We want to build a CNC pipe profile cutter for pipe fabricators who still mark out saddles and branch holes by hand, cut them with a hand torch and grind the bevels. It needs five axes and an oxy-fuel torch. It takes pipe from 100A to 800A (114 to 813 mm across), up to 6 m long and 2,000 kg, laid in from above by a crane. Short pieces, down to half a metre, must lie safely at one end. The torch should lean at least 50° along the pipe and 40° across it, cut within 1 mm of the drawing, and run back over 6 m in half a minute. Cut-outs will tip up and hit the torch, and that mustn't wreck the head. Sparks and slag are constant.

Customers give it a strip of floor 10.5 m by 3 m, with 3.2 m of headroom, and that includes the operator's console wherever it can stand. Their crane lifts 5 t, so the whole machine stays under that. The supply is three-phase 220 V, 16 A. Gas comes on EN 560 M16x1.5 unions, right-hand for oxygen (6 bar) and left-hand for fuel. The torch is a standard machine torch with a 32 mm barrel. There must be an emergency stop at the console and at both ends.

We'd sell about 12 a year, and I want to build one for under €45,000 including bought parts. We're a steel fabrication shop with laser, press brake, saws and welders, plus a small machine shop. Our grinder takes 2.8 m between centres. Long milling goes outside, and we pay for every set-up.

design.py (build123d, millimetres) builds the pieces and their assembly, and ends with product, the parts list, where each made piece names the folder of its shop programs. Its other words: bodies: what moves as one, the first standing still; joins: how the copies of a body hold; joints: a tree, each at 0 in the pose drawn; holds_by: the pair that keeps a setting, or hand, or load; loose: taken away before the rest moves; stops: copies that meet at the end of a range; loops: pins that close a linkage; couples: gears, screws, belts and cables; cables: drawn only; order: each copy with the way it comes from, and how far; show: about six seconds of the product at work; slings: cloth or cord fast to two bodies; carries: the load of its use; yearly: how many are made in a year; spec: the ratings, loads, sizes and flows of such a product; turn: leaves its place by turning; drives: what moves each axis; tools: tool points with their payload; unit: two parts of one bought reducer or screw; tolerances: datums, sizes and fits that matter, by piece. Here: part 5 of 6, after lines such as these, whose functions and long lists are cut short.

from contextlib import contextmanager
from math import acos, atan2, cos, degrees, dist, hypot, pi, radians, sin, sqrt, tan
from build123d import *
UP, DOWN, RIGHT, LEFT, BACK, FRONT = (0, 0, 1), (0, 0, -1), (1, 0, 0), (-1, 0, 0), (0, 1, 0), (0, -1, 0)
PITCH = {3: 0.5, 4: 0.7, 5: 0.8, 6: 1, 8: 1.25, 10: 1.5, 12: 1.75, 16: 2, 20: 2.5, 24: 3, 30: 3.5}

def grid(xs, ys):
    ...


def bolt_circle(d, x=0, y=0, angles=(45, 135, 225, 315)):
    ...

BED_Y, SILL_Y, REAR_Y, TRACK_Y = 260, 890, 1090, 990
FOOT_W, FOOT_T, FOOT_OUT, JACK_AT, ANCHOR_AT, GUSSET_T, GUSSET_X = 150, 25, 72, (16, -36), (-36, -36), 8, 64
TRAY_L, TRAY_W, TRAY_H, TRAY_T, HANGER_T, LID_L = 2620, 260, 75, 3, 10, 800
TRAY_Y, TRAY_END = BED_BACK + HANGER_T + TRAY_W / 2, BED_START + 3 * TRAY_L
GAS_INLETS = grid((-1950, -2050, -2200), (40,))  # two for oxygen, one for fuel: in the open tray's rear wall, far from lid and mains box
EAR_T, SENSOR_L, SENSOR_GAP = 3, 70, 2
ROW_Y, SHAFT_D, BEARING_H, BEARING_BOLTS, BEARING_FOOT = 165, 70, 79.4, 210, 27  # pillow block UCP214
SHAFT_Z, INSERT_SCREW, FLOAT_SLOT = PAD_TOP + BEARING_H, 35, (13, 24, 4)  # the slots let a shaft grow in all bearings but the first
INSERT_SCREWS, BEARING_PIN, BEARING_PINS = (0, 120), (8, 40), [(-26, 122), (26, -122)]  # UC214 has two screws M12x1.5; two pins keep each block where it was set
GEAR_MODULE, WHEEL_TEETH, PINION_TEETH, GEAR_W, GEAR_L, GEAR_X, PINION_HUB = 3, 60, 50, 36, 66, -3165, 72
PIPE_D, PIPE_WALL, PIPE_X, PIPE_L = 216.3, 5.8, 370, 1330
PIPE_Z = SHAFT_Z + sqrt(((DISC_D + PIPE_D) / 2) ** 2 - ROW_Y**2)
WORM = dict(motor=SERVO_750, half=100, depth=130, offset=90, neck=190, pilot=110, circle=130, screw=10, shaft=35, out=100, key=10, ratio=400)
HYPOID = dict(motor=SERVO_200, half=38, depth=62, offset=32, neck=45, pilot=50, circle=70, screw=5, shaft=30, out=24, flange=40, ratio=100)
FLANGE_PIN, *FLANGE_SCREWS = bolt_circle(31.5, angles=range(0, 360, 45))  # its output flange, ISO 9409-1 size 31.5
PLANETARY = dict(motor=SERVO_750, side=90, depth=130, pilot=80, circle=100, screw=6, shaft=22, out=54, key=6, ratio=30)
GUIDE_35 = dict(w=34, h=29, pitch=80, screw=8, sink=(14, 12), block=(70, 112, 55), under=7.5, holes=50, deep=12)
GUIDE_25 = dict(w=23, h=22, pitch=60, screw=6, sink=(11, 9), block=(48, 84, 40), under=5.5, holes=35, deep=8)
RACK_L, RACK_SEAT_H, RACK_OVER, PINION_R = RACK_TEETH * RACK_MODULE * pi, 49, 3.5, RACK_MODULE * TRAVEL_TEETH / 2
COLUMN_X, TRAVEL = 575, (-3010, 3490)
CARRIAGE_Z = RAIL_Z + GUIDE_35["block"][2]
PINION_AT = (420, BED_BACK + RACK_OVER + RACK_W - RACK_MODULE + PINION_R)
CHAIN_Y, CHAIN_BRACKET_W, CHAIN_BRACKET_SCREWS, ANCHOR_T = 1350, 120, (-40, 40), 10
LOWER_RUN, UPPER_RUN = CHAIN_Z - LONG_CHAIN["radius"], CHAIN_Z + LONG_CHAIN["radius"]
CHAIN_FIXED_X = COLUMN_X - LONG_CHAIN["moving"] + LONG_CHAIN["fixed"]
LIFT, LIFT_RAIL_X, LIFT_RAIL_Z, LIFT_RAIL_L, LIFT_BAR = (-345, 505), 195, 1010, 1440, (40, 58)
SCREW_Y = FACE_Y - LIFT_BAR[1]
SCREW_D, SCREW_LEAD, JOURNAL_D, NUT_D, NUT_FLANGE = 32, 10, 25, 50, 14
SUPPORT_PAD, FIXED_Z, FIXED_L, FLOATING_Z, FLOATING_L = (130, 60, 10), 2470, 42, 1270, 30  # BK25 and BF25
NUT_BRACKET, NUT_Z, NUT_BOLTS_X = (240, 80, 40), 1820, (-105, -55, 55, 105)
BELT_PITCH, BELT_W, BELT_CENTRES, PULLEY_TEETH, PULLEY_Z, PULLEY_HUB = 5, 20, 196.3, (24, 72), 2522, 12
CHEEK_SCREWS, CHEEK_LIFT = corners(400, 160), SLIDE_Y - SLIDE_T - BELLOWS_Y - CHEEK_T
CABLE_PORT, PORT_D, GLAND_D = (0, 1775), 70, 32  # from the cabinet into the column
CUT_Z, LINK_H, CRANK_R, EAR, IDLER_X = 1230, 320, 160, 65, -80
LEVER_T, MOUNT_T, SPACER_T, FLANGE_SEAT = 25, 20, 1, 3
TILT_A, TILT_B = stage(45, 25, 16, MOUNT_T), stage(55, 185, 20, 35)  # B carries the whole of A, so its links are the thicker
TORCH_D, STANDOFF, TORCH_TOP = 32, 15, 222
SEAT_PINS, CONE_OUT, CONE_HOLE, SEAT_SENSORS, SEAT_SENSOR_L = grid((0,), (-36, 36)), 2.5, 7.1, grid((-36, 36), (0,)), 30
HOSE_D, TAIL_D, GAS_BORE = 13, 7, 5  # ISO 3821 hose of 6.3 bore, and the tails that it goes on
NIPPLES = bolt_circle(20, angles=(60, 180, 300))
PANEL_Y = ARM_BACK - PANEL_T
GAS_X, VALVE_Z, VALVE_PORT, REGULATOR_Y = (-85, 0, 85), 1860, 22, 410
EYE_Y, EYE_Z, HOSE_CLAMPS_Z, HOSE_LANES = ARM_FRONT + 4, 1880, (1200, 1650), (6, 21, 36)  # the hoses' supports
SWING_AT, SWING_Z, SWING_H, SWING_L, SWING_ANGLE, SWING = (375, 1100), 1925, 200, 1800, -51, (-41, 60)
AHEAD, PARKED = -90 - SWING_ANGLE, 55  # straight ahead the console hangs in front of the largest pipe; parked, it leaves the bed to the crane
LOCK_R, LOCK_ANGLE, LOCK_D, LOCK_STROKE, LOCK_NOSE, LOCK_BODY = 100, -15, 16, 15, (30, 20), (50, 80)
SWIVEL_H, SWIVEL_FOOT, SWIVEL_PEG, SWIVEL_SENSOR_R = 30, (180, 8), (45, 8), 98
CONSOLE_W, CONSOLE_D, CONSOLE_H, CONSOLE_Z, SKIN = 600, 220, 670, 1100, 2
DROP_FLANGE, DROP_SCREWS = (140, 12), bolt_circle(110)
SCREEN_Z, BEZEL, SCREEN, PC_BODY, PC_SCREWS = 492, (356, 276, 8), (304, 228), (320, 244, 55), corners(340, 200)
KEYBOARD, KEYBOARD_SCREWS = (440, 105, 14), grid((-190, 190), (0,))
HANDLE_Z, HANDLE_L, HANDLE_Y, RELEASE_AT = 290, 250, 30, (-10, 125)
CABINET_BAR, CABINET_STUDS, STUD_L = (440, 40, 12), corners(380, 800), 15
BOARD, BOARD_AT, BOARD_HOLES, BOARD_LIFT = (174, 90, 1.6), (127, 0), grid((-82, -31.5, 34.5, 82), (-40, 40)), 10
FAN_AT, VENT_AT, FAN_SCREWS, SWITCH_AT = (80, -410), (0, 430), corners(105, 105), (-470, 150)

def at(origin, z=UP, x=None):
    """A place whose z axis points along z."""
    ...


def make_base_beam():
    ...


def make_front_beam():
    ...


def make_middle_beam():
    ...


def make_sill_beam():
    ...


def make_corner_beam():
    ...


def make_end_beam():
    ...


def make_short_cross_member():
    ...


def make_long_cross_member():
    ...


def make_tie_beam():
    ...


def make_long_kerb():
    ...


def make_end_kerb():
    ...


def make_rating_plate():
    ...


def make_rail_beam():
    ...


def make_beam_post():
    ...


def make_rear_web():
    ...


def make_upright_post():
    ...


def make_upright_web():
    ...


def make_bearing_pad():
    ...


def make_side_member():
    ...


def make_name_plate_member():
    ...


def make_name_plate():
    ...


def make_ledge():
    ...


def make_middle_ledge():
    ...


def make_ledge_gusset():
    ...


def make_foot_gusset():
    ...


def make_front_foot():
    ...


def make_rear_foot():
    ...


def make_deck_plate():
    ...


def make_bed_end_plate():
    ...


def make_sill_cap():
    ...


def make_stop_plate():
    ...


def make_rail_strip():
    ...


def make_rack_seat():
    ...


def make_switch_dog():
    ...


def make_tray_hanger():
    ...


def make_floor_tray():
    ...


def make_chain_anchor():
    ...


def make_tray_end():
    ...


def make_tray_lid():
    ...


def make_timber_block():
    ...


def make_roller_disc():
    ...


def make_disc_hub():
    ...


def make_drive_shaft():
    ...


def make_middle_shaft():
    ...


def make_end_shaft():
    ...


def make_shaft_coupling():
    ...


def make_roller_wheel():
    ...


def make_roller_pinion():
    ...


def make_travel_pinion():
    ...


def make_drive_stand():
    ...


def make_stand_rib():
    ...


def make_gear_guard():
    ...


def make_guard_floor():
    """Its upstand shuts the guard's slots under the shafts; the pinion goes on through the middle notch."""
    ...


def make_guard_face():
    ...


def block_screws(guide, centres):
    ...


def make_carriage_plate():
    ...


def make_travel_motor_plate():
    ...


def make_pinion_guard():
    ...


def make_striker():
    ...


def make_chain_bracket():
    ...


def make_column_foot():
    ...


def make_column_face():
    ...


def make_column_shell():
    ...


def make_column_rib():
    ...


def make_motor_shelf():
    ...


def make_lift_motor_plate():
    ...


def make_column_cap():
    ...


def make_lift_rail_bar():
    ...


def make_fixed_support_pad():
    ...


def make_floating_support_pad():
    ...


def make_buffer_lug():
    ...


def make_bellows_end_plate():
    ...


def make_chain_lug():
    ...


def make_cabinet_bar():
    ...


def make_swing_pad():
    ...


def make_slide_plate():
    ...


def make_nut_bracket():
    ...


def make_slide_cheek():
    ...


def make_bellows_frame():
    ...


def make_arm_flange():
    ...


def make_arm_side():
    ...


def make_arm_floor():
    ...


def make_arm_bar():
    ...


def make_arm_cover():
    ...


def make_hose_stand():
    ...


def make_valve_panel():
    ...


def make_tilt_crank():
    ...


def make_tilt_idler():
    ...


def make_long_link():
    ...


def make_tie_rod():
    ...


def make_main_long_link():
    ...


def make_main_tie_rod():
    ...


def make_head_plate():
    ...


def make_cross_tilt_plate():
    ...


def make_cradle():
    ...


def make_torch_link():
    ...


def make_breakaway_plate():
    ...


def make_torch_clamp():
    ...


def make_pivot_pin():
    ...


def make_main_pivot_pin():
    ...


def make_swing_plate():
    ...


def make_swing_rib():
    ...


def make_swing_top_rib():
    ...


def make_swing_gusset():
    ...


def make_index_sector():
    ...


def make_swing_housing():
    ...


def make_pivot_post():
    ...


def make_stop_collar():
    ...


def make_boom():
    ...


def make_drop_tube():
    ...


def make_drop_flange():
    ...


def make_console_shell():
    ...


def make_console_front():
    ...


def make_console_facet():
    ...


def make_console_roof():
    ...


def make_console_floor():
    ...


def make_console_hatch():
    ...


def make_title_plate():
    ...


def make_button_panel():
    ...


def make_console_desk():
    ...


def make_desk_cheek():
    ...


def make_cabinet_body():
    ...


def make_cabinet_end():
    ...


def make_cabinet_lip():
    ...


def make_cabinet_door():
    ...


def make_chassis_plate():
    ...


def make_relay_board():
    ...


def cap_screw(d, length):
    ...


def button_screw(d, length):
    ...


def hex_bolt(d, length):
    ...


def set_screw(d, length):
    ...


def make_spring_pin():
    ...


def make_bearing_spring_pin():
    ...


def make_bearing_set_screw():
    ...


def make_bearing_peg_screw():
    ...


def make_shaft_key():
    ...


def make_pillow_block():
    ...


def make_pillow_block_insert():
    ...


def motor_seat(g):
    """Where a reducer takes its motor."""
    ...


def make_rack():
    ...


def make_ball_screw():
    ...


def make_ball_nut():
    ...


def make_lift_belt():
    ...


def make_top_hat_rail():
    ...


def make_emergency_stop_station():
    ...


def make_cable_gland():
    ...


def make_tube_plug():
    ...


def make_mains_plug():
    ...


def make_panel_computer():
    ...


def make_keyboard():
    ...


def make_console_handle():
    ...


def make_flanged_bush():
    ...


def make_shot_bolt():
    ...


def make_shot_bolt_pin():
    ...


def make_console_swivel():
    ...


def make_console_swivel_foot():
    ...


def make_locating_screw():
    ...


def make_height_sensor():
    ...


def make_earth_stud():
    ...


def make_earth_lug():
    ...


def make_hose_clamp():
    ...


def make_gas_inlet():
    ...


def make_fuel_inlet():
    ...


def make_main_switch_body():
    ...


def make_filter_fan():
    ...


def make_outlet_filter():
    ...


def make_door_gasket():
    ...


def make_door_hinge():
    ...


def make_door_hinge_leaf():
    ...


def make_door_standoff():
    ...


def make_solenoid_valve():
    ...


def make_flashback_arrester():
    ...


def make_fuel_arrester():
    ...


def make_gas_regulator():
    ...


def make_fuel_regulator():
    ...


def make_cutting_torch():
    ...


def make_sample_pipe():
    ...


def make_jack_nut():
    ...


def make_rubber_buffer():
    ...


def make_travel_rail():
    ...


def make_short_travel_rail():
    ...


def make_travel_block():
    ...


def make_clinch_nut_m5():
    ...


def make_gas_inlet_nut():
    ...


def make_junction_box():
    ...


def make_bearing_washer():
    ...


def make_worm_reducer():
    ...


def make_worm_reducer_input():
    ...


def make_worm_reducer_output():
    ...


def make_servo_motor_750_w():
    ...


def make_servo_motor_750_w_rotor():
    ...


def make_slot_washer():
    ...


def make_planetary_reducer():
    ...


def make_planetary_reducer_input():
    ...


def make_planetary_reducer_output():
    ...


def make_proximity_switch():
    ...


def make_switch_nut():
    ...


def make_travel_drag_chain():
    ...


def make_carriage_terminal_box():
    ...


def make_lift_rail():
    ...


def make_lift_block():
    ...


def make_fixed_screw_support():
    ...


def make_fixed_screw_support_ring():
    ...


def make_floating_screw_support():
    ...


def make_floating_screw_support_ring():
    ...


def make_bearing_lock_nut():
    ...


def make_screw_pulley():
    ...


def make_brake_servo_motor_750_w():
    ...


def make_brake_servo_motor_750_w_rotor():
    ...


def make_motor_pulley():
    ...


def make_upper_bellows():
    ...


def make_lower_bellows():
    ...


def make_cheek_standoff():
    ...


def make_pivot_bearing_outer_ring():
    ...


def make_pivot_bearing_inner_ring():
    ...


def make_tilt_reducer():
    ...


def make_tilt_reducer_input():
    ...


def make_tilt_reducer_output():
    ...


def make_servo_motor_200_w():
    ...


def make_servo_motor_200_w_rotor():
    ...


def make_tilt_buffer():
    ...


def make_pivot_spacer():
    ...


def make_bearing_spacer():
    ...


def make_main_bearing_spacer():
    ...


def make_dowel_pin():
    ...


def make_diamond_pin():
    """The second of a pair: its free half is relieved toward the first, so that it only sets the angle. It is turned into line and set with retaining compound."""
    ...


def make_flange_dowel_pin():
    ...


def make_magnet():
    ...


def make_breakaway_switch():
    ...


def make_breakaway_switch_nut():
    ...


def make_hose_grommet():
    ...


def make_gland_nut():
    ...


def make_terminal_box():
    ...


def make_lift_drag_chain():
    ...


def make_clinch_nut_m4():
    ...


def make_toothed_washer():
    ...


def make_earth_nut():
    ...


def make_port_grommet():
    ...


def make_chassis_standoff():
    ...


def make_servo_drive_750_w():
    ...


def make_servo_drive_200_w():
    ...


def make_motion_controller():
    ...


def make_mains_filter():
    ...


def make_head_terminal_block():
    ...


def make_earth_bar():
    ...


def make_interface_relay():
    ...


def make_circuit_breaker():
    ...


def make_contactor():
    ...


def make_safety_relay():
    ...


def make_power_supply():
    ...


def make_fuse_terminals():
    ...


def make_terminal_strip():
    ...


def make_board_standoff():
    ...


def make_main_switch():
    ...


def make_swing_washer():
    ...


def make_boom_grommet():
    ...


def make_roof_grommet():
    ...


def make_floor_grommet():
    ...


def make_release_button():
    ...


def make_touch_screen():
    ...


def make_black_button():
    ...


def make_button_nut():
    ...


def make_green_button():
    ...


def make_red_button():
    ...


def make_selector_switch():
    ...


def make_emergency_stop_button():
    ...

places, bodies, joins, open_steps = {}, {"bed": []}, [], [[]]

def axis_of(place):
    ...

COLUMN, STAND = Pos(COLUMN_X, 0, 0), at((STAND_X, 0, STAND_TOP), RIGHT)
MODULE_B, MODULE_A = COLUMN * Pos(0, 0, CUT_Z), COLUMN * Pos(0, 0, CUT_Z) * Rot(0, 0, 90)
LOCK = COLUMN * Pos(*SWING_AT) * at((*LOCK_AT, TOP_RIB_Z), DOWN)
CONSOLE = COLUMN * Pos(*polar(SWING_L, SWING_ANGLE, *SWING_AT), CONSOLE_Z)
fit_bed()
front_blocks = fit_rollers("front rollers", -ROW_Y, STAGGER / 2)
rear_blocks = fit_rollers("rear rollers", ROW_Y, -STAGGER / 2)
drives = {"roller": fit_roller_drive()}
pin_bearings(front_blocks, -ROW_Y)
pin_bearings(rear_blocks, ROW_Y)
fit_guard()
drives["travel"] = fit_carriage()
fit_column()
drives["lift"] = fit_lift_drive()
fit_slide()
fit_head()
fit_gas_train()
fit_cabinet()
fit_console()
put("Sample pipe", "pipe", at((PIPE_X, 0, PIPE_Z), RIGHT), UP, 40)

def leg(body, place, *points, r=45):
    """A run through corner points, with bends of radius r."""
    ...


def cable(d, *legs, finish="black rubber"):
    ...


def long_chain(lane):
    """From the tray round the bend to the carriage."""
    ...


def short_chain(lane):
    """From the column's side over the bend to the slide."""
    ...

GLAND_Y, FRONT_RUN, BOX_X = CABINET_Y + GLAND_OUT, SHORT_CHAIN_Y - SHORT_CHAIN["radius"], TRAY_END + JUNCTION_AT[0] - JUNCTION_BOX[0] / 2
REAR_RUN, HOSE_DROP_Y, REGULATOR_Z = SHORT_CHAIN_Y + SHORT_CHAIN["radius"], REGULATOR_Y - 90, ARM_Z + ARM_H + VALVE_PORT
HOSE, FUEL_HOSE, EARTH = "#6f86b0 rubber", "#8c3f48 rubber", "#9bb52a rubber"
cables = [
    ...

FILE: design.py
    # cutting oxygen, preheat oxygen and fuel gas: tray, both chains, regulator, valve, arrester, torch
    *[cable(
        HOSE_D,
        leg("bed", Pos(TRAY_END + u, CHAIN_Y), (0, TRAY_Y + TRAY_W / 2 - 35 - CHAIN_Y, v), (0, lane - 65, v), (-420, lane - 65, 10), (-620, lane, 10), (-700, lane, 10), r=40),
        leg("bed", Pos(CHAIN_FIXED_X, CHAIN_Y + lane, 10), (600, 0, 0), (500, 0, 0)),
        long_chain(lane),
        leg("carriage", COLUMN, (60, CHAIN_Y + lane, UPPER_RUN), (216 - lane, CHAIN_Y + lane, UPPER_RUN), (216 - lane, 1420 + lane, 570), (-420 + lane, 1420 + lane, 570), (-420 + lane, REAR_RUN, 1000), (-420 + lane, REAR_RUN, 2050)),
        short_chain(lane - 40),
        leg("slide", COLUMN, (-420 + lane, FRONT_RUN, 1940), (-420 + lane, FRONT_RUN, 1800 + lane), (-230, HOSE_DROP_Y, 1755 + lane), (x, HOSE_DROP_Y, 1755 + lane), (x, HOSE_DROP_Y, REGULATOR_Z), (x, REGULATOR_Y - 44, REGULATOR_Z), r=40),
        finish=finish,
    ) for lane, x, (u, v), finish in zip(HOSE_LANES, GAS_X, GAS_INLETS, (HOSE, HOSE, FUEL_HOSE))],
    *[cable(
        HOSE_D,
        leg("slide", COLUMN, (x, REGULATOR_Y + 44, REGULATOR_Z), (x, PANEL_Y - VALVE_PORT, REGULATOR_Z), (x, PANEL_Y - VALVE_PORT, VALVE_Z - 48)),
        finish=finish,
    ) for x, finish in zip(GAS_X, (HOSE, HOSE, FUEL_HOSE))],
    *[cable(
        HOSE_D,
        leg("slide", COLUMN, (x, PANEL_Y - VALVE_PORT, VALVE_Z + 94), (x, PANEL_Y - VALVE_PORT, 2030), (x / 3 - w, 460, 2000 - u), (-w, EYE_Y + 70, EYE_Z + 8 - u), (-w, 200, EYE_Z + 8 - u), (-w, 110, 1945 - u), r=45),
        [["slide", [COLUMN_X - w, 0, 1975 - u], FRONT]],
        [["slide", [COLUMN_X - w - 30, -195 + u, 1790], DOWN]],
        leg("torch", MODULE_A, (u, w, TORCH_TOP + 5), (u, w, TORCH_TOP)),
        finish=HOSE,
    ) for x, (u, w) in zip(GAS_X, NIPPLES)],
]


# ---------------------------------------------------------------- pieces, joints and drives

BLUE, RED, GOLD, GREY, BLACK = "#1f57c8 paint", "#d02c55 paint", "#b8960f zinc steel", "#8e909c paint", "#1d1c24 paint"
STEEL, SHEET, ALUMINIUM = "mild steel S235", "steel DC01", "aluminium 6061-T6"


def made(material, finish, *names):
    return {name: {"folder": name.lower().replace(" ", "_"), "material": material, "finish": finish} for name in names}


def bought(name, grams, finish="steel", threads=(), **more):
    return {"bought": name, "grams": grams, "finish": finish, **({"threads": list(threads)} if threads else {}), **more}


def threads(d, depth, points=((0, 0),), face=Location(), male=False, pitch=None):
    """Threads that run into a face, or a stud below it."""
    return [{"male": male, "d": d, "pitch": pitch or PITCH[d], "from": list((face * Pos(x, y)).position), "to": list((face * Pos(x, y, -depth)).position)} for x, y in points]


def motor_pieces(piece, name, grams):
    return {piece: bought(name, 0.8 * grams, "black paint"), f"{piece} rotor": bought(name, 0.2 * grams)}


def reducer_pieces(piece, name, g, grams):
    m = g["motor"]
    taps = threads(g["screw"], 2 * g["screw"] + 2, bolt_circle(g["circle"])) + threads(m["screw"], -13, bolt_circle(m["circle"]), motor_seat(g))
    return {piece: bought(name, 0.67 * grams, "#55575f paint", taps), f"{piece} input": bought(name, 0.03 * grams), f"{piece} output": bought(name, 0.3 * grams)}


def guide_pieces(axis, name, guide, rail_grams, block_grams):
    taps = threads(guide["screw"], guide["deep"], block_screws(guide, [(0, 0)]), Pos(0, 0, guide["block"][2]))
    return {f"{axis} rail": bought(name, rail_grams), f"{axis} block": bought(name, block_grams, threads=taps)}


def button(name, finish):
    return bought(f"{name}, 22 mm", 60, finish, threads(22, 14, male=True, pitch=1))


def hinge(name, on, moves, place, **more):
    return {"name": name, "type": "hinge", "on": on, "moves": moves, "at": list(place.position), "axis": axis_of(place), **more}


def pivot_axis(module, tilt, u, v):
    return module * at((u, tilt["link_w"] - tilt["link"] / 2, v), BACK)


def tilt_joints(name, module, tilt, frame, output):
    span, top, mount = [-tilt["reach"], tilt["reach"]], LINK_H + CRANK_R, module * at((0, tilt["mount_w"] - MOUNT_T / 2, LINK_H), BACK)
    return [
        hinge(f"{name} tilt", frame, f"{name} crank", mount, range=span),
        hinge(f"{name} long link", f"{name} crank", f"{name} long link", pivot_axis(module, tilt, 0, top)),
        hinge(f"{name} output", f"{name} long link", output, pivot_axis(module, tilt, 0, CRANK_R)),
        hinge(f"{name} idler", frame, f"{name} idler", mount * Pos(IDLER_X, 0)),
        hinge(f"{name} tie rod", f"{name} crank", f"{name} tie rod", pivot_axis(module, tilt, EAR, top)),
    ]


def tilt_loops(name, module, tilt, output):
    pins = ((f"{name} idler", f"{name} long link", pivot_axis(module, tilt, IDLER_X, LINK_H + CRANK_R)), (f"{name} tie rod", output, pivot_axis(module, tilt, EAR, CRANK_R)))
    return [{"between": [a, b], "at": list(place.position), "axis": axis_of(place)} for a, b, place in pins]


def geared(axis, joint, g):
    return {"follows": f"{axis} rotor", "drive": joint, "ratio": g["ratio"], "between": drives[axis]["box"][1:], "unit": True}


STANDARDS = {"Cap screw": "ISO4762", "Button screw": "ISO7380", "Hex bolt": "ISO4017", "Set screw": "ISO4026"}
BALL_SCREW, PILLOW_BLOCK, PIVOT_BEARING, PANEL_PC = "ball screw 32 x 10 with flanged nut", "pillow block bearing UCP214", "sealed angular-contact ball bearing 7002 AC", "panel PC 15 inch, 24 V 40 W"
SHOT_BOLT, MAIN_SWITCH = "solenoid shot bolt 24 V 20 W, spring-engaged, hardened 16 mm pin, with monitoring switch", "main switch, three poles, 25 A"
SWIVEL, DOOR_HINGE = "pendant arm swivel, a torque hinge of 25 N m with end stops, for 100 kg", "screw-on corner hinge for cabinets, die-cast"
TRAVEL_GUIDE, FIXED_SUPPORT, FLOATING_SUPPORT = "profile rail guide size 35, HGH35", "support unit BK25, paired angular-contact bearings", "support unit BF25, ball bearing"
pieces = {
    **made(STEEL, BLUE, "Base beam", "Front beam", "Middle beam", "Sill beam", "Corner beam", "End beam", "Short cross member", "Long cross member", "Tie beam", "Long kerb", "End kerb"),
    **made(STEEL, BLUE, "Rail beam", "Beam post", "Rear web", "Upright post", "Upright web", "Bearing pad", "Side member", "Name plate member", "Ledge", "Middle ledge", "Ledge gusset"),
    **made(STEEL, BLUE, "Foot gusset", "Front foot", "Rear foot", "Deck plate", "Bed end plate", "Sill cap", "Stop plate", "Rail strip", "Rack seat", "Switch dog", "Drive stand", "Stand rib"),
    **made(STEEL, BLUE, "Tray hanger", "Floor tray", "Chain anchor", "Tray end", "Tray lid", "Guard floor", "Console roof"),
    **made(SHEET, BLUE, "Console shell", "Console front", "Console facet", "Console floor", "Console hatch", "Console desk", "Desk cheek"),
    **made(SHEET, "#6f78b4 paint", "Cabinet body", "Cabinet end", "Cabinet lip", "Cabinet door"),
    **made(STEEL, RED, "Column foot", "Column face", "Column shell", "Column rib", "Motor shelf", "Column cap", "Lift rail bar", "Fixed support pad", "Floating support pad"),
    **made(STEEL, RED, "Buffer lug", "Chain lug", "Cabinet bar", "Swing pad", "Arm flange", "Arm side", "Arm floor", "Arm bar", "Arm cover"),
    **made(STEEL, BLACK, "Carriage plate", "Chain bracket", "Bellows end plate", "Slide plate", "Valve panel", "Hose stand", "Swing plate", "Swing rib", "Swing top rib", "Swing gusset", "Swing housing"),
    **made(SHEET, BLACK, "Gear guard", "Guard face", "Slide cheek", "Pinion guard"),
    **made(STEEL, GREY, "Drop tube", "Drop flange", "Index sector", "Bellows frame"),
    **made("structural steel S355", GREY, "Pivot post", "Boom"),
    **made(STEEL, "blackened steel", "Travel motor plate", "Lift motor plate", "Striker", "Nut bracket", "Stop collar", "Torch clamp", "Breakaway plate"),
    **made(STEEL, GOLD, "Roller disc", "Disc hub"),
    **made("steel C45", GOLD, "Shaft coupling"),
    **made("steel C45", "#94790f oiled steel", "Drive shaft", "Middle shaft", "End shaft"),
    **made("alloy steel 42CrMo4", "blackened steel", "Roller wheel", "Roller pinion", "Travel pinion", "Pivot pin", "Main pivot pin"),
    **made(ALUMINIUM, "#77767e anodised aluminium", "Tilt idler", "Long link", "Tie rod", "Main long link", "Main tie rod", "Cross tilt plate", "Cradle", "Torch link"),
    **made("aluminium 7075-T6", "#77767e anodised aluminium", "Tilt crank"),
    **made(ALUMINIUM, "#8c2448 anodised aluminium", "Head plate"),
    **made("aluminium 5052-H32", "#c9cde0 anodised aluminium", "Name plate", "Title plate", "Button panel"),
    **made("aluminium 5052-H32", "#7f93d0 anodised aluminium", "Rating plate"),
    **made(STEEL, "zinc steel", "Chassis plate"),
    **made("pine", "pine", "Timber block"),
    **made("FR4", "green plastic", "Relay board"),
    **{name: {"bought": name.split(",")[0].replace(kind, standard)} for name in places for kind, standard in STANDARDS.items() if name.startswith(kind)},
    "Spring pin": bought("slotted spring pin ISO 8752, 12 x 45", 26),
    "Bearing spring pin": bought("slotted spring pin ISO 8752, 8 x 40", 10),
    "Jack nut": {"bought": "ISO4035 M24"},
    "Clinch nut M4": {"bought": "CLINCH M4"},
    "Clinch nut M5": {"bought": "CLINCH M5"},
    "Earth stud": {"bought": "STUD M5x10"},
    "Earth nut": {"bought": "ISO4032 M5"},
    "Toothed washer": bought("toothed lock washer DIN 6798 A, M5", 0.3),
    "Slot washer": {"bought": "ISO7089 M8"},
    "Bearing washer": {"bought": "ISO7089 M20"},
    "Swing washer": {"bought": "ISO7089 M12"},
    **motor_pieces("Servo motor 750 W", "AC servo motor 220 V 750 W, 2.39 N m, 3000 rpm, with absolute encoder", 2400),
    **motor_pieces("Brake servo motor 750 W", "AC servo motor 220 V 750 W, 2.39 N m, 3000 rpm, with absolute encoder and 24 V brake 2.5 N m", 3100),
    **motor_pieces("Servo motor 200 W", "AC servo motor 220 V 200 W, 0.64 N m, 3000 rpm, with absolute encoder and 24 V brake 1.3 N m", 1100),
    **reducer_pieces("Worm reducer", "servo helical-worm reducer size 90, 400:1, 600 N m, dual-lead worm set to 2 arcmin of backlash", WORM, 19000),
    **reducer_pieces("Planetary reducer", "planetary reducer size 90, 30:1, 130 N m", PLANETARY, 4400),
    **reducer_pieces("Tilt reducer", "low-backlash hypoid reducer size 60 with output flange, 100:1, 50 N m", HYPOID, 1800),
    **guide_pieces("Travel", TRAVEL_GUIDE, GUIDE_35, 25200, 1450),
    "Short travel rail": bought(TRAVEL_GUIDE, 21200),
    **guide_pieces("Lift", "profile rail guide size 25, HGH25", GUIDE_25, 4620, 510),
    "Rack": bought("rack module 2, 25 x 24, hardened and ground, matched set of three lengths", 30600),
    "Shaft key": bought("parallel key DIN 6885 A 20 x 12 x 63", 110),
    "Pillow block": bought(PILLOW_BLOCK, 4800, "#4b4d52 paint"),
    "Pillow block insert": bought(PILLOW_BLOCK, 1500, threads=[threads(12, 9, face=Rot(0, 0, angle) * at((44, 0, INSERT_SCREW), RIGHT), pitch=1.5)[0] for angle in INSERT_SCREWS]),
    "Bearing set screw": bought("set screw M12x1.5 x 12 for bearing inserts, with thread lock", 7, "blackened steel", threads(12, 12, male=True, pitch=1.5)),
    "Bearing peg screw": bought("flat-point set screw M12x1.5 x 16, with thread lock", 10, "blackened steel", threads(12, 16, male=True, pitch=1.5)),
    "Ball screw": bought(BALL_SCREW, 7300),
    "Ball nut": bought(BALL_SCREW, 1100),
    "Fixed screw support": bought(FIXED_SUPPORT, 2000, "blackened steel"),
    "Fixed screw support ring": bought(FIXED_SUPPORT, 280),
    "Floating screw support": bought(FLOATING_SUPPORT, 1400, "blackened steel"),
    "Floating screw support ring": bought(FLOATING_SUPPORT, 130),
    "Bearing lock nut": bought("precision lock nut M25x1.5", 80, threads=threads(25, -18, pitch=1.5)),
    "Motor pulley": bought("timing pulley HTD 5M, 24 teeth", 160, threads=threads(5, 6, face=at((18, 0, PULLEY_HUB / 2), RIGHT))),
    "Screw pulley": bought("timing pulley HTD 5M, 72 teeth", 620, "aluminium", threads(5, 9, face=at((22, 0, PULLEY_HUB / 2), RIGHT))),
    "Lift belt": bought("timing belt HTD 640-5M-20", 50, "black rubber"),
    "Rubber buffer": bought("rubber buffer 40 x 30 with M8 stud", 70, "black rubber", threads(8, 10, male=True)),
    "Tilt buffer": bought("polyurethane buffer sleeve 12.5 x 18 x 8", 1, "black rubber", material="TPU"),
    "Proximity switch": bought("inductive proximity switch M12, 24 V, flush, 4 mm on all metals, home and limit", 35, threads=threads(12, -SENSOR_L, male=True, pitch=1)),
    "Switch nut": bought("thin nut M12x1", 4, threads=threads(12, -4, pitch=1)),
    "Breakaway switch": bought("inductive proximity switch M5, 24 V, 1 mm on all metals", 3, threads=threads(5, -SEAT_SENSOR_L, male=True, pitch=0.5)),
    "Breakaway switch nut": bought("thin nut M5x0.5", 0.5, threads=threads(5, -2.5, pitch=0.5)),
    "Upper bellows": bought("pleated way cover, flame-resistant fabric", 3500, "#211f2b fabric", material="fabric"),
    "Lower bellows": bought("pleated way cover, flame-resistant fabric, short", 2800, "#211f2b fabric", material="fabric"),
    "Travel drag chain": bought("drag chain 110 x 64 with dividers, R200, polyamide, self-supporting to 4 m", 9000, "black plastic", material="PA6"),
    "Lift drag chain": bought("drag chain 150 x 50 with dividers, R100, polyamide", 2600, "#2c2d3c plastic", material="PA6"),
    "Pivot bearing outer ring": bought(PIVOT_BEARING, 18),
    "Pivot bearing inner ring": bought(PIVOT_BEARING, 13),
    "Pivot spacer": bought("shim ring DIN 988, 15 x 21 x 1", 1.3),
    "Bearing spacer": bought("ground spacer ring 15 x 21 x 2", 2.6),
    "Main bearing spacer": bought("ground spacer ring 15 x 21 x 17", 22),
    "Dowel pin": {"bought": "ISO2338 6x20"},
    "Diamond pin": bought("hardened diamond locating pin 6 x 20", 4),
    "Flange dowel pin": {"bought": "ISO2338 5x12"},
    "Height sensor": bought("laser distance sensor, 24 V, 120 to 280 mm, within 0.2 mm", 40, "dark grey plastic"),
    "Magnet": {"bought": "MAGNET 20x5"},
    "Cutting torch": bought("short oxy-fuel machine torch, 32 mm barrel, with nozzle", 1100, "brass"),
    "Gas regulator": bought("oxygen pressure regulator with gauge, 10 bar, free of oil", 750, "chrome"),
    "Fuel regulator": bought("fuel gas pressure regulator with gauge, 1.5 bar at most", 750, "chrome"),
    "Solenoid valve": bought("gas solenoid valve 24 V 8 W", 450, "brass", threads(10, 10, face=at((0, 40, VALVE_PORT), BACK), pitch=1)),
    "Flashback arrester": bought("flashback arrester with check valve, for oxygen", 90, "brass", threads(10, 8, male=True, pitch=1)),
    "Fuel arrester": bought("flashback arrester with check valve, for fuel gas, left-hand hose union", 90, "brass", threads(10, 8, male=True, pitch=1)),
    "Terminal box": bought("terminal box IP65", 450, "#5a5b66 plastic"),
    "Carriage terminal box": bought("steel terminal box 300 x 300, IP65", 4200, "#6f78b4 paint"),
    "Junction box": bought("mains junction box IP65, 32 A terminals", 1800, "#e4e6f0 plastic"),
    "Emergency stop station": bought("emergency stop button in a box, two channels", 220, "yellow plastic"),
    "Cable gland": bought("cable gland M32 with multiple seal", 35, "black plastic", threads(GLAND_D, 11, male=True, pitch=1.5)),
    "Boom grommet": bought("rubber grommet for a 25 mm hole", 4, "black rubber", material="rubber"),
    "Roof grommet": bought("rubber grommet for a 25 mm hole in 8 mm plate", 4, "black rubber", material="rubber"),
    "Port grommet": bought("rubber grommet for a 70 mm hole", 20, "black rubber", material="rubber"),
    "Tube plug": bought("end cap for square tube 80 x 80, polyethylene", 35, "grey plastic"),
    "Mains plug": bought("mains plug IEC 60309, three phases and earth, 220 V 16 A", 160, "blue plastic"),
    "Gland nut": bought("gland lock nut M32", 8, "black plastic", threads(GLAND_D, -6, pitch=1.5)),
    "Servo drive 750 W": bought("servo drive 750 W, 220 V, 5.1 A, peak 15 A, safe torque off", 1500, "dark grey plastic"),
    "Servo drive 200 W": bought("servo drive 200 W, 220 V, 1.6 A, peak 5 A, safe torque off", 800, "dark grey plastic"),
    "Motion controller": bought("five-axis motion controller with isolated I/O, 24 V 15 W", 700, "grey plastic"),
    "Mains filter": bought("three-phase mains filter 16 A", 900),
    "Interface relay": bought("solid-state interface relay 24 V 3 A with freewheel diode, input 9 mA, rail clip", 35, "green plastic"),
    "Circuit breaker": bought("circuit breaker, three poles, 16 A, rail clip", 350, "white plastic"),
    "Contactor": bought("contactor 18 A, coil 24 V, rail clip", 490, "grey plastic"),
    "Safety relay": bought("safety relay, two channels, 24 V, with instant and delayed contacts, rail clip", 200, "yellow plastic"),
    "Power supply": bought("power supply 24 V 10 A, rail clip", 900, "aluminium"),
    "Fuse terminals": bought("six fuse terminals with fuses 5 x 20, 2 A and 4 A, rail clip", 110, "black plastic"),
    "Terminal strip": bought("terminal blocks, rail clip", 110, "grey plastic"),
    "Head terminal block": bought("terminal block, twelve poles", 60, "grey plastic"),
    "Top-hat rail": bought("top-hat rail 35 x 7.5", 110, "zinc steel"),
    "Filter fan": bought("filter fan 120 mm, 24 V 5 W", 300, "black plastic", threads(4, -25, FAN_SCREWS)),
    "Outlet filter": bought("outlet filter 120 mm with mat, IP54", 70, "black plastic", threads(4, -12, FAN_SCREWS)),
    "Door gasket": bought("self-adhesive EPDM foam strip 12 x 6", 30, "black rubber", material="foam"),
    "Door hinge": bought(DOOR_HINGE, 190, "black paint"),
    "Door hinge leaf": bought(DOOR_HINGE, 55, "black paint"),
    "Door standoff": {"bought": "STANDOFF M5x6"},
    "Chassis standoff": bought("hexagon standoff M8 x 15, male and female", 20, threads=threads(8, 12, male=True) + threads(8, STUD_L - 2, face=Pos(0, 0, STUD_L))),
    "Board standoff": bought("hexagon standoff M3 x 10, male and female", 2, "brass", threads(3, 5, male=True) + threads(3, BOARD_LIFT - 2, face=Pos(0, 0, BOARD_LIFT))),
    "Main switch": button(MAIN_SWITCH, "red plastic"),
    "Main switch body": bought(f"{MAIN_SWITCH}, 22 mm", 130, "grey plastic", threads(22, -12, pitch=1)),
    "Earth bar": bought("earth terminal bar, brass", 110, "brass"),
    "Black button": button("black push button", "black plastic"),
    "Green button": button("green push button", "green plastic"),
    "Red button": button("red push button", "red plastic"),
    "Selector switch": button("selector switch", "grey plastic"),
    "Emergency stop button": button("emergency stop mushroom button, two channels", "#e8502a plastic"),
    "Button nut": bought("ring nut M22x1", 3, "black plastic", threads(22, -6, pitch=1)),
    "Panel computer": bought(PANEL_PC, 4200, "#8f96b5 paint", threads(4, -7, PC_SCREWS)),
    "Touch screen": bought(PANEL_PC, 500, "#e2e9ff plastic"),
    "Keyboard": bought("sealed industrial keyboard", 700, "white plastic", threads(4, -9.5, KEYBOARD_SCREWS)),
    "Console handle": bought("bow handle 250", 260, "chrome", threads(5, -12, grid((0,), (-HANDLE_L / 2, HANDLE_L / 2)))),
    "Flanged bush": bought("flanged bronze bush 50 x 60 x 40", 360, "bronze", material="phosphor bronze"),
    "Shot bolt": bought(SHOT_BOLT, 900, "blackened steel", threads(*LOCK_NOSE, male=True, pitch=1.5)),
    "Shot bolt pin": bought(SHOT_BOLT, 160),
    "Console swivel": bought(SWIVEL, 1500, GREY, threads(8, 15, DROP_SCREWS, Pos(0, 0, SWIVEL_H))),
    "Console swivel foot": bought(SWIVEL, 1300, BLUE),
    "Release button": button("metal push button", "chrome"),
    "Floor grommet": bought("rubber grommet for a 12 mm hole", 1, "black rubber", material="rubber"),
    "Locating screw": bought("cone-point set screw ISO 4027 M8x16, with thread lock", 4, threads=threads(8, 13, face=Pos(0, 0, -3), male=True)),
    "Earth lug": bought("ring cable lug M5, 6 mm2", 2, "brass"),
    "Hose clamp": bought("split clamp for three 13 mm hoses, polyamide", 45, "black plastic"),
    "Hose grommet": bought("rubber grommet for a 70 mm hole in 8 mm plate", 12, "black rubber", material="rubber"),
    "Gas inlet": bought("bulkhead oxygen inlet with check valve, EN 560 M16x1.5 right-hand", 130, "brass", threads(16, 14, male=True, pitch=1.5)),
    "Fuel inlet": bought("bulkhead fuel gas inlet with check valve, EN 560 M16x1.5 left-hand", 130, "brass", threads(16, 14, male=True, pitch=1.5)),
    "Gas inlet nut": bought("thin nut M16x1.5", 12, "brass", threads(16, -8, pitch=1.5)),
    "Cheek standoff": bought("hexagon standoff M5 x 18, male and female", 7, threads=threads(5, 8, male=True) + threads(5, CHEEK_LIFT - 2, face=Pos(0, 0, CHEEK_LIFT))),
    "Sample pipe": bought("steel pipe 200A, with trial cuts", 36000, "#8b8a94 paint", prop=True),
}
pieces["Front foot"]["threads"] = pieces["Rear foot"]["threads"] = threads(24, -FOOT_T, [JACK_AT])
pieces["Ball screw"]["threads"] = threads(JOURNAL_D, 24, face=Pos(0, 0, PULLEY_Z - FIXED_Z), male=True, pitch=1.5)
pieces["Tilt reducer output"]["threads"] = threads(5, 11, FLANGE_SCREWS, Pos(0, 0, HYPOID["out"]))


def copies(piece, shape):
    return [place * shape for place in places[piece]]


if __name__ == "__main__":
    assembly = Compound(children=[
        *copies("Timber block", make_timber_block()),  # Timber block
        *copies("Base beam", make_base_beam()),  # Base beam
        *copies("Front beam", make_front_beam()),  # Front beam
        *copies("Bed end plate", make_bed_end_plate()),  # Bed end plate
        *copies("Middle beam", make_middle_beam()),  # Middle beam
        *copies("Sill beam", make_sill_beam()),  # Sill beam
        *copies("Corner beam", make_corner_beam()),  # Corner beam
        *copies("End beam", make_end_beam()),  # End beam
        *copies("Sill cap", make_sill_cap()),  # Sill cap
        *copies("Beam post", make_beam_post()),  # Beam post
        *copies("Rear web", make_rear_web()),  # Rear web
        *copies("Rail beam", make_rail_beam()),  # Rail beam
        *copies("Stop plate", make_stop_plate()),  # Stop plate
        *copies("Front foot", make_front_foot()),  # Front foot
        *copies("Foot gusset", make_foot_gusset()),  # Foot gusset
        *copies("Short cross member", make_short_cross_member()),  # Short cross member
        *copies("Long cross member", make_long_cross_member()),  # Long cross member
        *copies("Upright post", make_upright_post()),  # Upright post
        *copies("Tie beam", make_tie_beam()),  # Tie beam
        *copies("Upright web", make_upright_web()),  # Upright web
        *copies("Bearing pad", make_bearing_pad()),  # Bearing pad
        *copies("Rear foot", make_rear_foot()),  # Rear foot
        *copies("Side member", make_side_member()),  # Side member
        *copies("Ledge gusset", make_ledge_gusset()),  # Ledge gusset
        *copies("Name plate member", make_name_plate_member()),  # Name plate member
        *copies("Ledge", make_ledge()),  # Ledge
        *copies("Middle ledge", make_middle_ledge()),  # Middle ledge
        *copies("Deck plate", make_deck_plate()),  # Deck plate
        *copies("Long kerb", make_long_kerb()),  # Long kerb
        *copies("End kerb", make_end_kerb()),  # End kerb
        *copies("Rail strip", make_rail_strip()),  # Rail strip
        *copies("Rack seat", make_rack_seat()),  # Rack seat
        *copies("Switch dog", make_switch_dog()),  # Switch dog
        *copies("Tray hanger", make_tray_hanger()),  # Tray hanger
        *copies("Drive stand", make_drive_stand()),  # Drive stand
        *copies("Stand rib", make_stand_rib()),  # Stand rib
        *copies("Guard floor", make_guard_floor()),  # Guard floor
        *copies("Hex bolt M24x130", hex_bolt(24, 130)),  # Hex bolt M24x130
        *copies("Jack nut", make_jack_nut()),  # Jack nut
        *copies("Rating plate", make_rating_plate()),  # Rating plate
        *copies("Button screw M5x8", button_screw(5, 8)),  # Button screw M5x8
        *copies("Name plate", make_name_plate()),  # Name plate
        *copies("Rubber buffer", make_rubber_buffer()),  # Rubber buffer
        *copies("Travel rail", make_travel_rail()),  # Travel rail
        *copies("Short travel rail", make_short_travel_rail()),  # Short travel rail
        *copies("Cap screw M8x30", cap_screw(8, 30)),  # Cap screw M8x30
        *copies("Travel block", make_travel_block()),  # Travel block
        *copies("Rack", make_rack()),  # Rack
        *copies("Cap screw M6x25", cap_screw(6, 25)),  # Cap screw M6x25
        *copies("Floor tray", make_floor_tray()),  # Floor tray
        *copies("Chain anchor", make_chain_anchor()),  # Chain anchor
        *copies("Tray end", make_tray_end()),  # Tray end
        *copies("Clinch nut M5", make_clinch_nut_m5()),  # Clinch nut M5
        *copies("Gas inlet", make_gas_inlet()),  # Gas inlet
        *copies("Gas inlet nut", make_gas_inlet_nut()),  # Gas inlet nut

        *copies("Fuel inlet", make_fuel_inlet()),  # Fuel inlet
        *copies("Button screw M8x12", button_screw(8, 12)),  # Button screw M8x12
        *copies("Tray lid", make_tray_lid()),  # Tray lid
        *copies("Junction box", make_junction_box()),  # Junction box
        *copies("Earth lug", make_earth_lug()),  # Earth lug
        *copies("Toothed washer", make_toothed_washer()),  # Toothed washer
        *copies("Mains plug", make_mains_plug()),  # Mains plug
        *copies("Emergency stop station", make_emergency_stop_station()),  # Emergency stop station
        *copies("Drive shaft", make_drive_shaft()),  # Drive shaft
        *copies("Shaft key", make_shaft_key()),  # Shaft key
        *copies("Pillow block", make_pillow_block()),  # Pillow block
        *copies("Pillow block insert", make_pillow_block_insert()),  # Pillow block insert
        *copies("Disc hub", make_disc_hub()),  # Disc hub
        *copies("Roller disc", make_roller_disc()),  # Roller disc
        *copies("Shaft coupling", make_shaft_coupling()),  # Shaft coupling
        *copies("Middle shaft", make_middle_shaft()),  # Middle shaft
        *copies("End shaft", make_end_shaft()),  # End shaft
        *copies("Roller wheel", make_roller_wheel()),  # Roller wheel
        *copies("Set screw M10x16, thread lock", set_screw(10, 16)),  # Set screw M10x16, thread lock
        *copies("Bearing set screw", make_bearing_set_screw()),  # Bearing set screw
        *copies("Bearing peg screw", make_bearing_peg_screw()),  # Bearing peg screw
        *copies("Bearing washer", make_bearing_washer()),  # Bearing washer
        *copies("Hex bolt M20x50", hex_bolt(20, 50)),  # Hex bolt M20x50
        *copies("Bearing spring pin", make_bearing_spring_pin()),  # Bearing spring pin
        *copies("Worm reducer", make_worm_reducer()),  # Worm reducer
        *copies("Worm reducer input", make_worm_reducer_input()),  # Worm reducer input
        *copies("Worm reducer output", make_worm_reducer_output()),  # Worm reducer output
        *copies("Servo motor 750 W", make_servo_motor_750_w()),  # Servo motor 750 W
        *copies("Servo motor 750 W rotor", make_servo_motor_750_w_rotor()),  # Servo motor 750 W rotor
        *copies("Cap screw M6x16", cap_screw(6, 16)),  # Cap screw M6x16
        *copies("Cap screw M10x30", cap_screw(10, 30)),  # Cap screw M10x30
        *copies("Roller pinion", make_roller_pinion()),  # Roller pinion
        *copies("Gear guard", make_gear_guard()),  # Gear guard
        *copies("Guard face", make_guard_face()),  # Guard face
        *copies("Button screw M5x10", button_screw(5, 10)),  # Button screw M5x10
        *copies("Carriage plate", make_carriage_plate()),  # Carriage plate
        *copies("Striker", make_striker()),  # Striker
        *copies("Cap screw M8x25", cap_screw(8, 25)),  # Cap screw M8x25
        *copies("Travel motor plate", make_travel_motor_plate()),  # Travel motor plate
        *copies("Slot washer", make_slot_washer()),  # Slot washer
        *copies("Cap screw M8x35", cap_screw(8, 35)),  # Cap screw M8x35
        *copies("Planetary reducer", make_planetary_reducer()),  # Planetary reducer
        *copies("Planetary reducer input", make_planetary_reducer_input()),  # Planetary reducer input
        *copies("Planetary reducer output", make_planetary_reducer_output()),  # Planetary reducer output
        *copies("Travel pinion", make_travel_pinion()),  # Travel pinion
        *copies("Set screw M5x10, thread lock", set_screw(5, 10)),  # Set screw M5x10, thread lock
        *copies("Pinion guard", make_pinion_guard()),  # Pinion guard
        *copies("Proximity switch", make_proximity_switch()),  # Proximity switch
        *copies("Switch nut", make_switch_nut()),  # Switch nut
        *copies("Travel drag chain", make_travel_drag_chain()),  # Travel drag chain
        *copies("Chain bracket", make_chain_bracket()),  # Chain bracket
        *copies("Cap screw M8x20", cap_screw(8, 20)),  # Cap screw M8x20
        *copies("Column foot", make_column_foot()),  # Column foot
        *copies("Column shell", make_column_shell()),  # Column shell
        *copies("Column rib", make_column_rib()),  # Column rib
        *copies("Motor shelf", make_motor_shelf()),  # Motor shelf
        *copies("Column face", make_column_face()),  # Column face
        *copies("Lift rail bar", make_lift_rail_bar()),  # Lift rail bar
        *copies("Fixed support pad", make_fixed_support_pad()),  # Fixed support pad
        *copies("Floating support pad", make_floating_support_pad()),  # Floating support pad
        *copies("Buffer lug", make_buffer_lug()),  # Buffer lug
        *copies("Bellows end plate", make_bellows_end_plate()),  # Bellows end plate
        *copies("Cabinet bar", make_cabinet_bar()),  # Cabinet bar
        *copies("Chain lug", make_chain_lug()),  # Chain lug
        *copies("Swing pad", make_swing_pad()),  # Swing pad
        *copies("Cap screw M16x45", cap_screw(16, 45)),  # Cap screw M16x45
        *copies("Spring pin", make_spring_pin()),  # Spring pin
        *copies("Carriage terminal box", make_carriage_terminal_box()),  # Carriage terminal box
        *copies("Lift rail", make_lift_rail()),  # Lift rail
        *copies("Lift block", make_lift_block()),  # Lift block
        *copies("Ball screw", make_ball_screw()),  # Ball screw
        *copies("Ball nut", make_ball_nut()),  # Ball nut
        *copies("Nut bracket", make_nut_bracket()),  # Nut bracket
        *copies("Fixed screw support", make_fixed_screw_support()),  # Fixed screw support
        *copies("Fixed screw support ring", make_fixed_screw_support_ring()),  # Fixed screw support ring
        *copies("Floating screw support", make_floating_screw_support()),  # Floating screw support
        *copies("Floating screw support ring", make_floating_screw_support_ring()),  # Floating screw support ring
        *copies("Bearing lock nut", make_bearing_lock_nut()),  # Bearing lock nut
        *copies("Screw pulley", make_screw_pulley()),  # Screw pulley
        *copies("Cap screw M10x70", cap_screw(10, 70)),  # Cap screw M10x70
        *copies("Lift motor plate", make_lift_motor_plate()),  # Lift motor plate
        *copies("Brake servo motor 750 W", make_brake_servo_motor_750_w()),  # Brake servo motor 750 W
        *copies("Brake servo motor 750 W rotor", make_brake_servo_motor_750_w_rotor()),  # Brake servo motor 750 W rotor
        *copies("Motor pulley", make_motor_pulley()),  # Motor pulley
        *copies("Lift belt", make_lift_belt()),  # Lift belt
        *copies("Column cap", make_column_cap()),  # Column cap
        *copies("Slide plate", make_slide_plate()),  # Slide plate
        *copies("Cap screw M10x35", cap_screw(10, 35)),  # Cap screw M10x35
        *copies("Bellows frame", make_bellows_frame()),  # Bellows frame
        *copies("Upper bellows", make_upper_bellows()),  # Upper bellows
        *copies("Lower bellows", make_lower_bellows()),  # Lower bellows
        *copies("Button screw M4x10", button_screw(4, 10)),  # Button screw M4x10
        *copies("Arm flange", make_arm_flange()),  # Arm flange
        *copies("Arm floor", make_arm_floor()),  # Arm floor
        *copies("Arm side", make_arm_side()),  # Arm side
        *copies("Arm bar", make_arm_bar()),  # Arm bar
        *copies("Cap screw M12x40", cap_screw(12, 40)),  # Cap screw M12x40
        *copies("Cheek standoff", make_cheek_standoff()),  # Cheek standoff
        *copies("Slide cheek", make_slide_cheek()),  # Slide cheek
        *copies("Dowel pin", make_dowel_pin()),  # Dowel pin
        *copies("Diamond pin", make_diamond_pin()),  # Diamond pin
        *copies("Head plate", make_head_plate()),  # Head plate
        *copies("Pivot bearing outer ring", make_pivot_bearing_outer_ring()),  # Pivot bearing outer ring
        *copies("Pivot bearing inner ring", make_pivot_bearing_inner_ring()),  # Pivot bearing inner ring
        *copies("Bearing spacer", make_bearing_spacer()),  # Bearing spacer
        *copies("Tilt reducer", make_tilt_reducer()),  # Tilt reducer
        *copies("Tilt reducer input", make_tilt_reducer_input()),  # Tilt reducer input
        *copies("Tilt reducer output", make_tilt_reducer_output()),  # Tilt reducer output
        *copies("Servo motor 200 W", make_servo_motor_200_w()),  # Servo motor 200 W
        *copies("Servo motor 200 W rotor", make_servo_motor_200_w_rotor()),  # Servo motor 200 W rotor
        *copies("Cap screw M5x16, thread lock", cap_screw(5, 16)),  # Cap screw M5x16, thread lock
        *copies("Cap screw M5x25, thread lock", cap_screw(5, 25)),  # Cap screw M5x25, thread lock
        *copies("Cap screw M8x12, thread lock", cap_screw(8, 12)),  # Cap screw M8x12, thread lock
        *copies("Tilt buffer", make_tilt_buffer()),  # Tilt buffer
        *copies("Flange dowel pin", make_flange_dowel_pin()),  # Flange dowel pin
        *copies("Tilt crank", make_tilt_crank()),  # Tilt crank
        *copies("Pivot spacer", make_pivot_spacer()),  # Pivot spacer
        *copies("Tilt idler", make_tilt_idler()),  # Tilt idler
        *copies("Pivot pin", make_pivot_pin()),  # Pivot pin
        *copies("Button screw M8x40, thread lock", button_screw(8, 40)),  # Button screw M8x40, thread lock
        *copies("Cross tilt plate", make_cross_tilt_plate()),  # Cross tilt plate
        *copies("Torch link", make_torch_link()),  # Torch link
        *copies("Magnet", make_magnet()),  # Magnet
        *copies("Locating screw", make_locating_screw()),  # Locating screw
        *copies("Long link", make_long_link()),  # Long link
        *copies("Tie rod", make_tie_rod()),  # Tie rod
        *copies("Height sensor", make_height_sensor()),  # Height sensor
        *copies("Cap screw M3x25, thread lock", cap_screw(3, 25)),  # Cap screw M3x25, thread lock
        *copies("Cradle", make_cradle()),  # Cradle
        *copies("Cap screw M6x25, thread lock", cap_screw(6, 25)),  # Cap screw M6x25, thread lock
        *copies("Main long link", make_main_long_link()),  # Main long link
        *copies("Main bearing spacer", make_main_bearing_spacer()),  # Main bearing spacer
        *copies("Main tie rod", make_main_tie_rod()),  # Main tie rod
        *copies("Main pivot pin", make_main_pivot_pin()),  # Main pivot pin
        *copies("Button screw M8x55, thread lock", button_screw(8, 55)),  # Button screw M8x55, thread lock
        *copies("Breakaway plate", make_breakaway_plate()),  # Breakaway plate
        *copies("Torch clamp", make_torch_clamp()),  # Torch clamp
        *copies("Cutting torch", make_cutting_torch()),  # Cutting torch
        *copies("Cap screw M5x20, thread lock", cap_screw(5, 20)),  # Cap screw M5x20, thread lock
        *copies("Breakaway switch", make_breakaway_switch()),  # Breakaway switch
        *copies("Breakaway switch nut", make_breakaway_switch_nut()),  # Breakaway switch nut
        *copies("Arm cover", make_arm_cover()),  # Arm cover
        *copies("Hose stand", make_hose_stand()),  # Hose stand
        *copies("Hose grommet", make_hose_grommet()),  # Hose grommet
        *copies("Cable gland", make_cable_gland()),  # Cable gland
        *copies("Gland nut", make_gland_nut()),  # Gland nut
        *copies("Gas regulator", make_gas_regulator()),  # Gas regulator
        *copies("Fuel regulator", make_fuel_regulator()),  # Fuel regulator
        *copies("Valve panel", make_valve_panel()),  # Valve panel
        *copies("Cap screw M8x16", cap_screw(8, 16)),  # Cap screw M8x16
        *copies("Terminal box", make_terminal_box()),  # Terminal box
        *copies("Solenoid valve", make_solenoid_valve()),  # Solenoid valve
        *copies("Flashback arrester", make_flashback_arrester()),  # Flashback arrester
        *copies("Fuel arrester", make_fuel_arrester()),  # Fuel arrester
        *copies("Lift drag chain", make_lift_drag_chain()),  # Lift drag chain
        *copies("Hose clamp", make_hose_clamp()),  # Hose clamp
        *copies("Cabinet body", make_cabinet_body()),  # Cabinet body
        *copies("Clinch nut M4", make_clinch_nut_m4()),  # Clinch nut M4
        *copies("Door standoff", make_door_standoff()),  # Door standoff
        *copies("Cabinet end", make_cabinet_end()),  # Cabinet end
        *copies("Cabinet lip", make_cabinet_lip()),  # Cabinet lip
        *copies("Earth stud", make_earth_stud()),  # Earth stud
        *copies("Earth nut", make_earth_nut()),  # Earth nut
        *copies("Port grommet", make_port_grommet()),  # Port grommet
        *copies("Chassis standoff", make_chassis_standoff()),  # Chassis standoff
        *copies("Chassis plate", make_chassis_plate()),  # Chassis plate
        *copies("Servo drive 750 W", make_servo_drive_750_w()),  # Servo drive 750 W
        *copies("Servo drive 200 W", make_servo_drive_200_w()),  # Servo drive 200 W
        *copies("Motion controller", make_motion_controller()),  # Motion controller
        *copies("Mains filter", make_mains_filter()),  # Mains filter
        *copies("Head terminal block", make_head_terminal_block()),  # Head terminal block
        *copies("Earth bar", make_earth_bar()),  # Earth bar
        *copies("Top-hat rail", make_top_hat_rail()),  # Top-hat rail
        *copies("Interface relay", make_interface_relay()),  # Interface relay
        *copies("Circuit breaker", make_circuit_breaker()),  # Circuit breaker
        *copies("Contactor", make_contactor()),  # Contactor
        *copies("Safety relay", make_safety_relay()),  # Safety relay
        *copies("Power supply", make_power_supply()),  # Power supply
        *copies("Fuse terminals", make_fuse_terminals()),  # Fuse terminals
        *copies("Terminal strip", make_terminal_strip()),  # Terminal strip
        *copies("Button screw M5x6", button_screw(5, 6)),  # Button screw M5x6
        *copies("Board standoff", make_board_standoff()),  # Board standoff
        *copies("Relay board", make_relay_board()),  # Relay board
        *copies("Cap screw M3x6", cap_screw(3, 6)),  # Cap screw M3x6
        *copies("Main switch", make_main_switch()),  # Main switch
        *copies("Main switch body", make_main_switch_body()),  # Main switch body
        *copies("Cabinet door", make_cabinet_door()),  # Cabinet door
        *copies("Door gasket", make_door_gasket()),  # Door gasket
        *copies("Filter fan", make_filter_fan()),  # Filter fan
        *copies("Outlet filter", make_outlet_filter()),  # Outlet filter
        *copies("Door hinge", make_door_hinge()),  # Door hinge
        *copies("Door hinge leaf", make_door_hinge_leaf()),  # Door hinge leaf
        *copies("Button screw M4x8", button_screw(4, 8)),  # Button screw M4x8
        *copies("Swing housing", make_swing_housing()),  # Swing housing
        *copies("Swing rib", make_swing_rib()),  # Swing rib
        *copies("Swing top rib", make_swing_top_rib()),  # Swing top rib
        *copies("Swing gusset", make_swing_gusset()),  # Swing gusset
        *copies("Swing plate", make_swing_plate()),  # Swing plate
        *copies("Flanged bush", make_flanged_bush()),  # Flanged bush
        *copies("Swing washer", make_swing_washer()),  # Swing washer
        *copies("Cap screw M12x30", cap_screw(12, 30)),  # Cap screw M12x30
        *copies("Shot bolt", make_shot_bolt()),  # Shot bolt
        *copies("Shot bolt pin", make_shot_bolt_pin()),  # Shot bolt pin
        *copies("Boom", make_boom()),  # Boom
        *copies("Pivot post", make_pivot_post()),  # Pivot post
        *copies("Index sector", make_index_sector()),  # Index sector
        *copies("Drop tube", make_drop_tube()),  # Drop tube
        *copies("Drop flange", make_drop_flange()),  # Drop flange
        *copies("Boom grommet", make_boom_grommet()),  # Boom grommet
        *copies("Tube plug", make_tube_plug()),  # Tube plug
        *copies("Stop collar", make_stop_collar()),  # Stop collar
        *copies("Set screw M10x20, thread lock", set_screw(10, 20)),  # Set screw M10x20, thread lock
        *copies("Console shell", make_console_shell()),  # Console shell
        *copies("Console roof", make_console_roof()),  # Console roof
        *copies("Console floor", make_console_floor()),  # Console floor
        *copies("Console front", make_console_front()),  # Console front
        *copies("Console facet", make_console_facet()),  # Console facet
        *copies("Console desk", make_console_desk()),  # Console desk
        *copies("Desk cheek", make_desk_cheek()),  # Desk cheek
        *copies("Roof grommet", make_roof_grommet()),  # Roof grommet
        *copies("Floor grommet", make_floor_grommet()),  # Floor grommet
        *copies("Console swivel", make_console_swivel()),  # Console swivel
        *copies("Console swivel foot", make_console_swivel_foot()),  # Console swivel foot
        *copies("Release button", make_release_button()),  # Release button
        *copies("Button nut", make_button_nut()),  # Button nut
        *copies("Panel computer", make_panel_computer()),  # Panel computer
        *copies("Touch screen", make_touch_screen()),  # Touch screen
        *copies("Button panel", make_button_panel()),  # Button panel
        *copies("Black button", make_black_button()),  # Black button
        *copies("Green button", make_green_button()),  # Green button
        *copies("Red button", make_red_button()),  # Red button
        *copies("Selector switch", make_selector_switch()),  # Selector switch
        *copies("Emergency stop button", make_emergency_stop_button()),  # Emergency stop button
        *copies("Title plate", make_title_plate()),  # Title plate
        *copies("Keyboard", make_keyboard()),  # Keyboard
        *copies("Console handle", make_console_handle()),  # Console handle
        *copies("Console hatch", make_console_hatch()),  # Console hatch
        *copies("Sample pipe", make_sample_pipe()),  # Sample pipe
    ])

product = {
    "name": "CNC pipe profile cutter, five-axis turning-roll robot",
    "yearly": 12,
    "pieces": pieces,
    "bodies": bodies,
    "joins": joins,
    "joints": [
        hinge("R rollers", "bed", "front rollers", at((0, -ROW_Y, SHAFT_Z), RIGHT)),
        hinge("roller pinion", "bed", "roller pinion", at((GEAR_X, 0, SHAFT_Z), RIGHT)),
        hinge("rear rollers", "bed", "rear rollers", at((0, ROW_Y, SHAFT_Z), RIGHT)),
        {"name": "pipe", "type": "turn-slide", "on": "bed", "moves": "pipe", "at": [PIPE_X + PIPE_L / 2, 0, PIPE_Z], "axis": UP, "about": RIGHT, "range": {"slide": [0, 40], "turn": [-360, 360]}, "loose": True},
        {"name": "X travel", "type": "slide", "on": "bed", "moves": "carriage", "at": [COLUMN_X, TRACK_Y, CARRIAGE_Z], "axis": RIGHT, "range": [x - COLUMN_X for x in TRAVEL]},
        hinge("travel pinion", "carriage", "travel pinion", COLUMN * Pos(*PINION_AT, CARRIAGE_Z)),
        # The lift's lower end serves the smallest pipe; over a larger one the controller stops it sooner.
        {"name": "Z lift", "type": "slide", "on": "carriage", "moves": "slide", "at": [COLUMN_X, SCREW_Y, NUT_Z], "axis": UP, "range": LIFT},
        hinge("lift screw", "carriage", "lift screw", COLUMN * Pos(0, SCREW_Y, FIXED_Z)),
        *tilt_joints("B", MODULE_B, TILT_B, "slide", "cradle"),
        *tilt_joints("A", MODULE_A, TILT_A, "cradle", "torch"),
        *[hinge(f"{axis} rotor", drive["frame"], f"{axis} rotor", drive["seat"]) for axis, drive in drives.items()],
        # The shot bolt locks the boom at AHEAD, 0 and PARKED; the button under the console's handle draws it, and the boom is led by hand.
        # The carriage runs only while the bolt is in; with a pipe over 290, only while both switches report boom ahead and console square.
        # The rollers turn only while the bolt is in and both switches report that, whatever the pipe.
        hinge("console swing", "carriage", "boom", COLUMN * Pos(*SWING_AT, SWING_Z + SWING_H / 2), range=SWING, after={"swing lock": LOCK_STROKE}, holds_by=["Shot bolt pin-1", "Index sector-1"]),
        hinge("console swivel", "boom", "console", CONSOLE * Pos(0, 0, CONSOLE_H + SWIVEL_H / 2), range=[0, -AHEAD], holds_by=["Console swivel-1", "Console swivel foot-1"]),
        # The bolt's own spring keeps the pin in.
        {"name": "swing lock", "type": "slide", "on": "carriage", "moves": "lock pin", "at": list(LOCK.position), "axis": DOWN, "range": [0, LOCK_STROKE], "holds_by": ["Shot bolt pin-1", "Shot bolt-1"]},
    ],
    "stops": [
        *[{"joint": "console swing", "at": end, "between": ["Stop collar-1", "Swing plate-1"]} for end in SWING],
        *[{"joint": "console swivel", "at": end, "between": ["Console swivel foot-1", "Console swivel-1"]} for end in (0, -AHEAD)],
    ],
    "loops": tilt_loops("B", MODULE_B, TILT_B, "cradle") + tilt_loops("A", MODULE_A, TILT_A, "torch"),
    "couples": [
        {"follows": "roller pinion", "drive": "R rollers", "ratio": -WHEEL_TEETH / PINION_TEETH, "between": ["Roller pinion-1", "Roller wheel-1"]},
        {"follows": "rear rollers", "drive": "roller pinion", "ratio": -PINION_TEETH / WHEEL_TEETH, "between": ["Roller wheel-2", "Roller pinion-1"]},
        geared("roller", "roller pinion", WORM),
        {"follows": "travel pinion", "drive": "X travel", "ratio": -degrees(1 / PINION_R), "between": ["Travel pinion-1", "Rack-1"]},
        geared("travel", "travel pinion", dict(ratio=-PLANETARY["ratio"])),
        {"follows": "lift screw", "drive": "Z lift", "ratio": -360 / SCREW_LEAD, "between": ["Ball screw-1", "Ball nut-1"], "unit": True},
        {"follows": "lift rotor", "drive": "lift screw", "between": ["Motor pulley-1", "Screw pulley-1"], "belt": "Lift belt-1"},
        geared("B", "B tilt", HYPOID),
        geared("A", "A tilt", HYPOID),
    ],
    "slings": [["Upper bellows-1", "carriage", "slide"], ["Lower bellows-1", "carriage", "slide"], ["Lift drag chain-1", "carriage", "slide"], ["Travel drag chain-1", "bed", "carriage"]],
    "drives": [
        {"joint": "R rollers", "by": drives["roller"]["by"], "rated": 500, "peak": 720, "speed": 36},  # 2.39 N m x 480 x 0.45; the reducer limits the peak
        {"joint": "X travel", "by": drives["travel"]["by"], "rated": 2150, "peak": 4300, "speed": 250},  # 2.39 N m x 30 x 0.9 on a radius of 30
        {"joint": "Z lift", "by": drives["lift"]["by"], "rated": 4000, "peak": 8000, "speed": 100, "brake": True},  # 2.39 N m x 3 x 0.9 on a lead of 10
        {"joint": "B tilt", "by": drives["B"]["by"], "rated": 45, "peak": 90, "speed": 60, "brake": True},  # 0.64 N m x 100 x 0.7
        {"joint": "A tilt", "by": drives["A"]["by"], "rated": 45, "peak": 90, "speed": 60, "brake": True},
    ],
    "tools": [{"on": "Cutting torch-1", "at": [COLUMN_X, 0, CUT_Z + STANDOFF], "payload_kg": 3}],
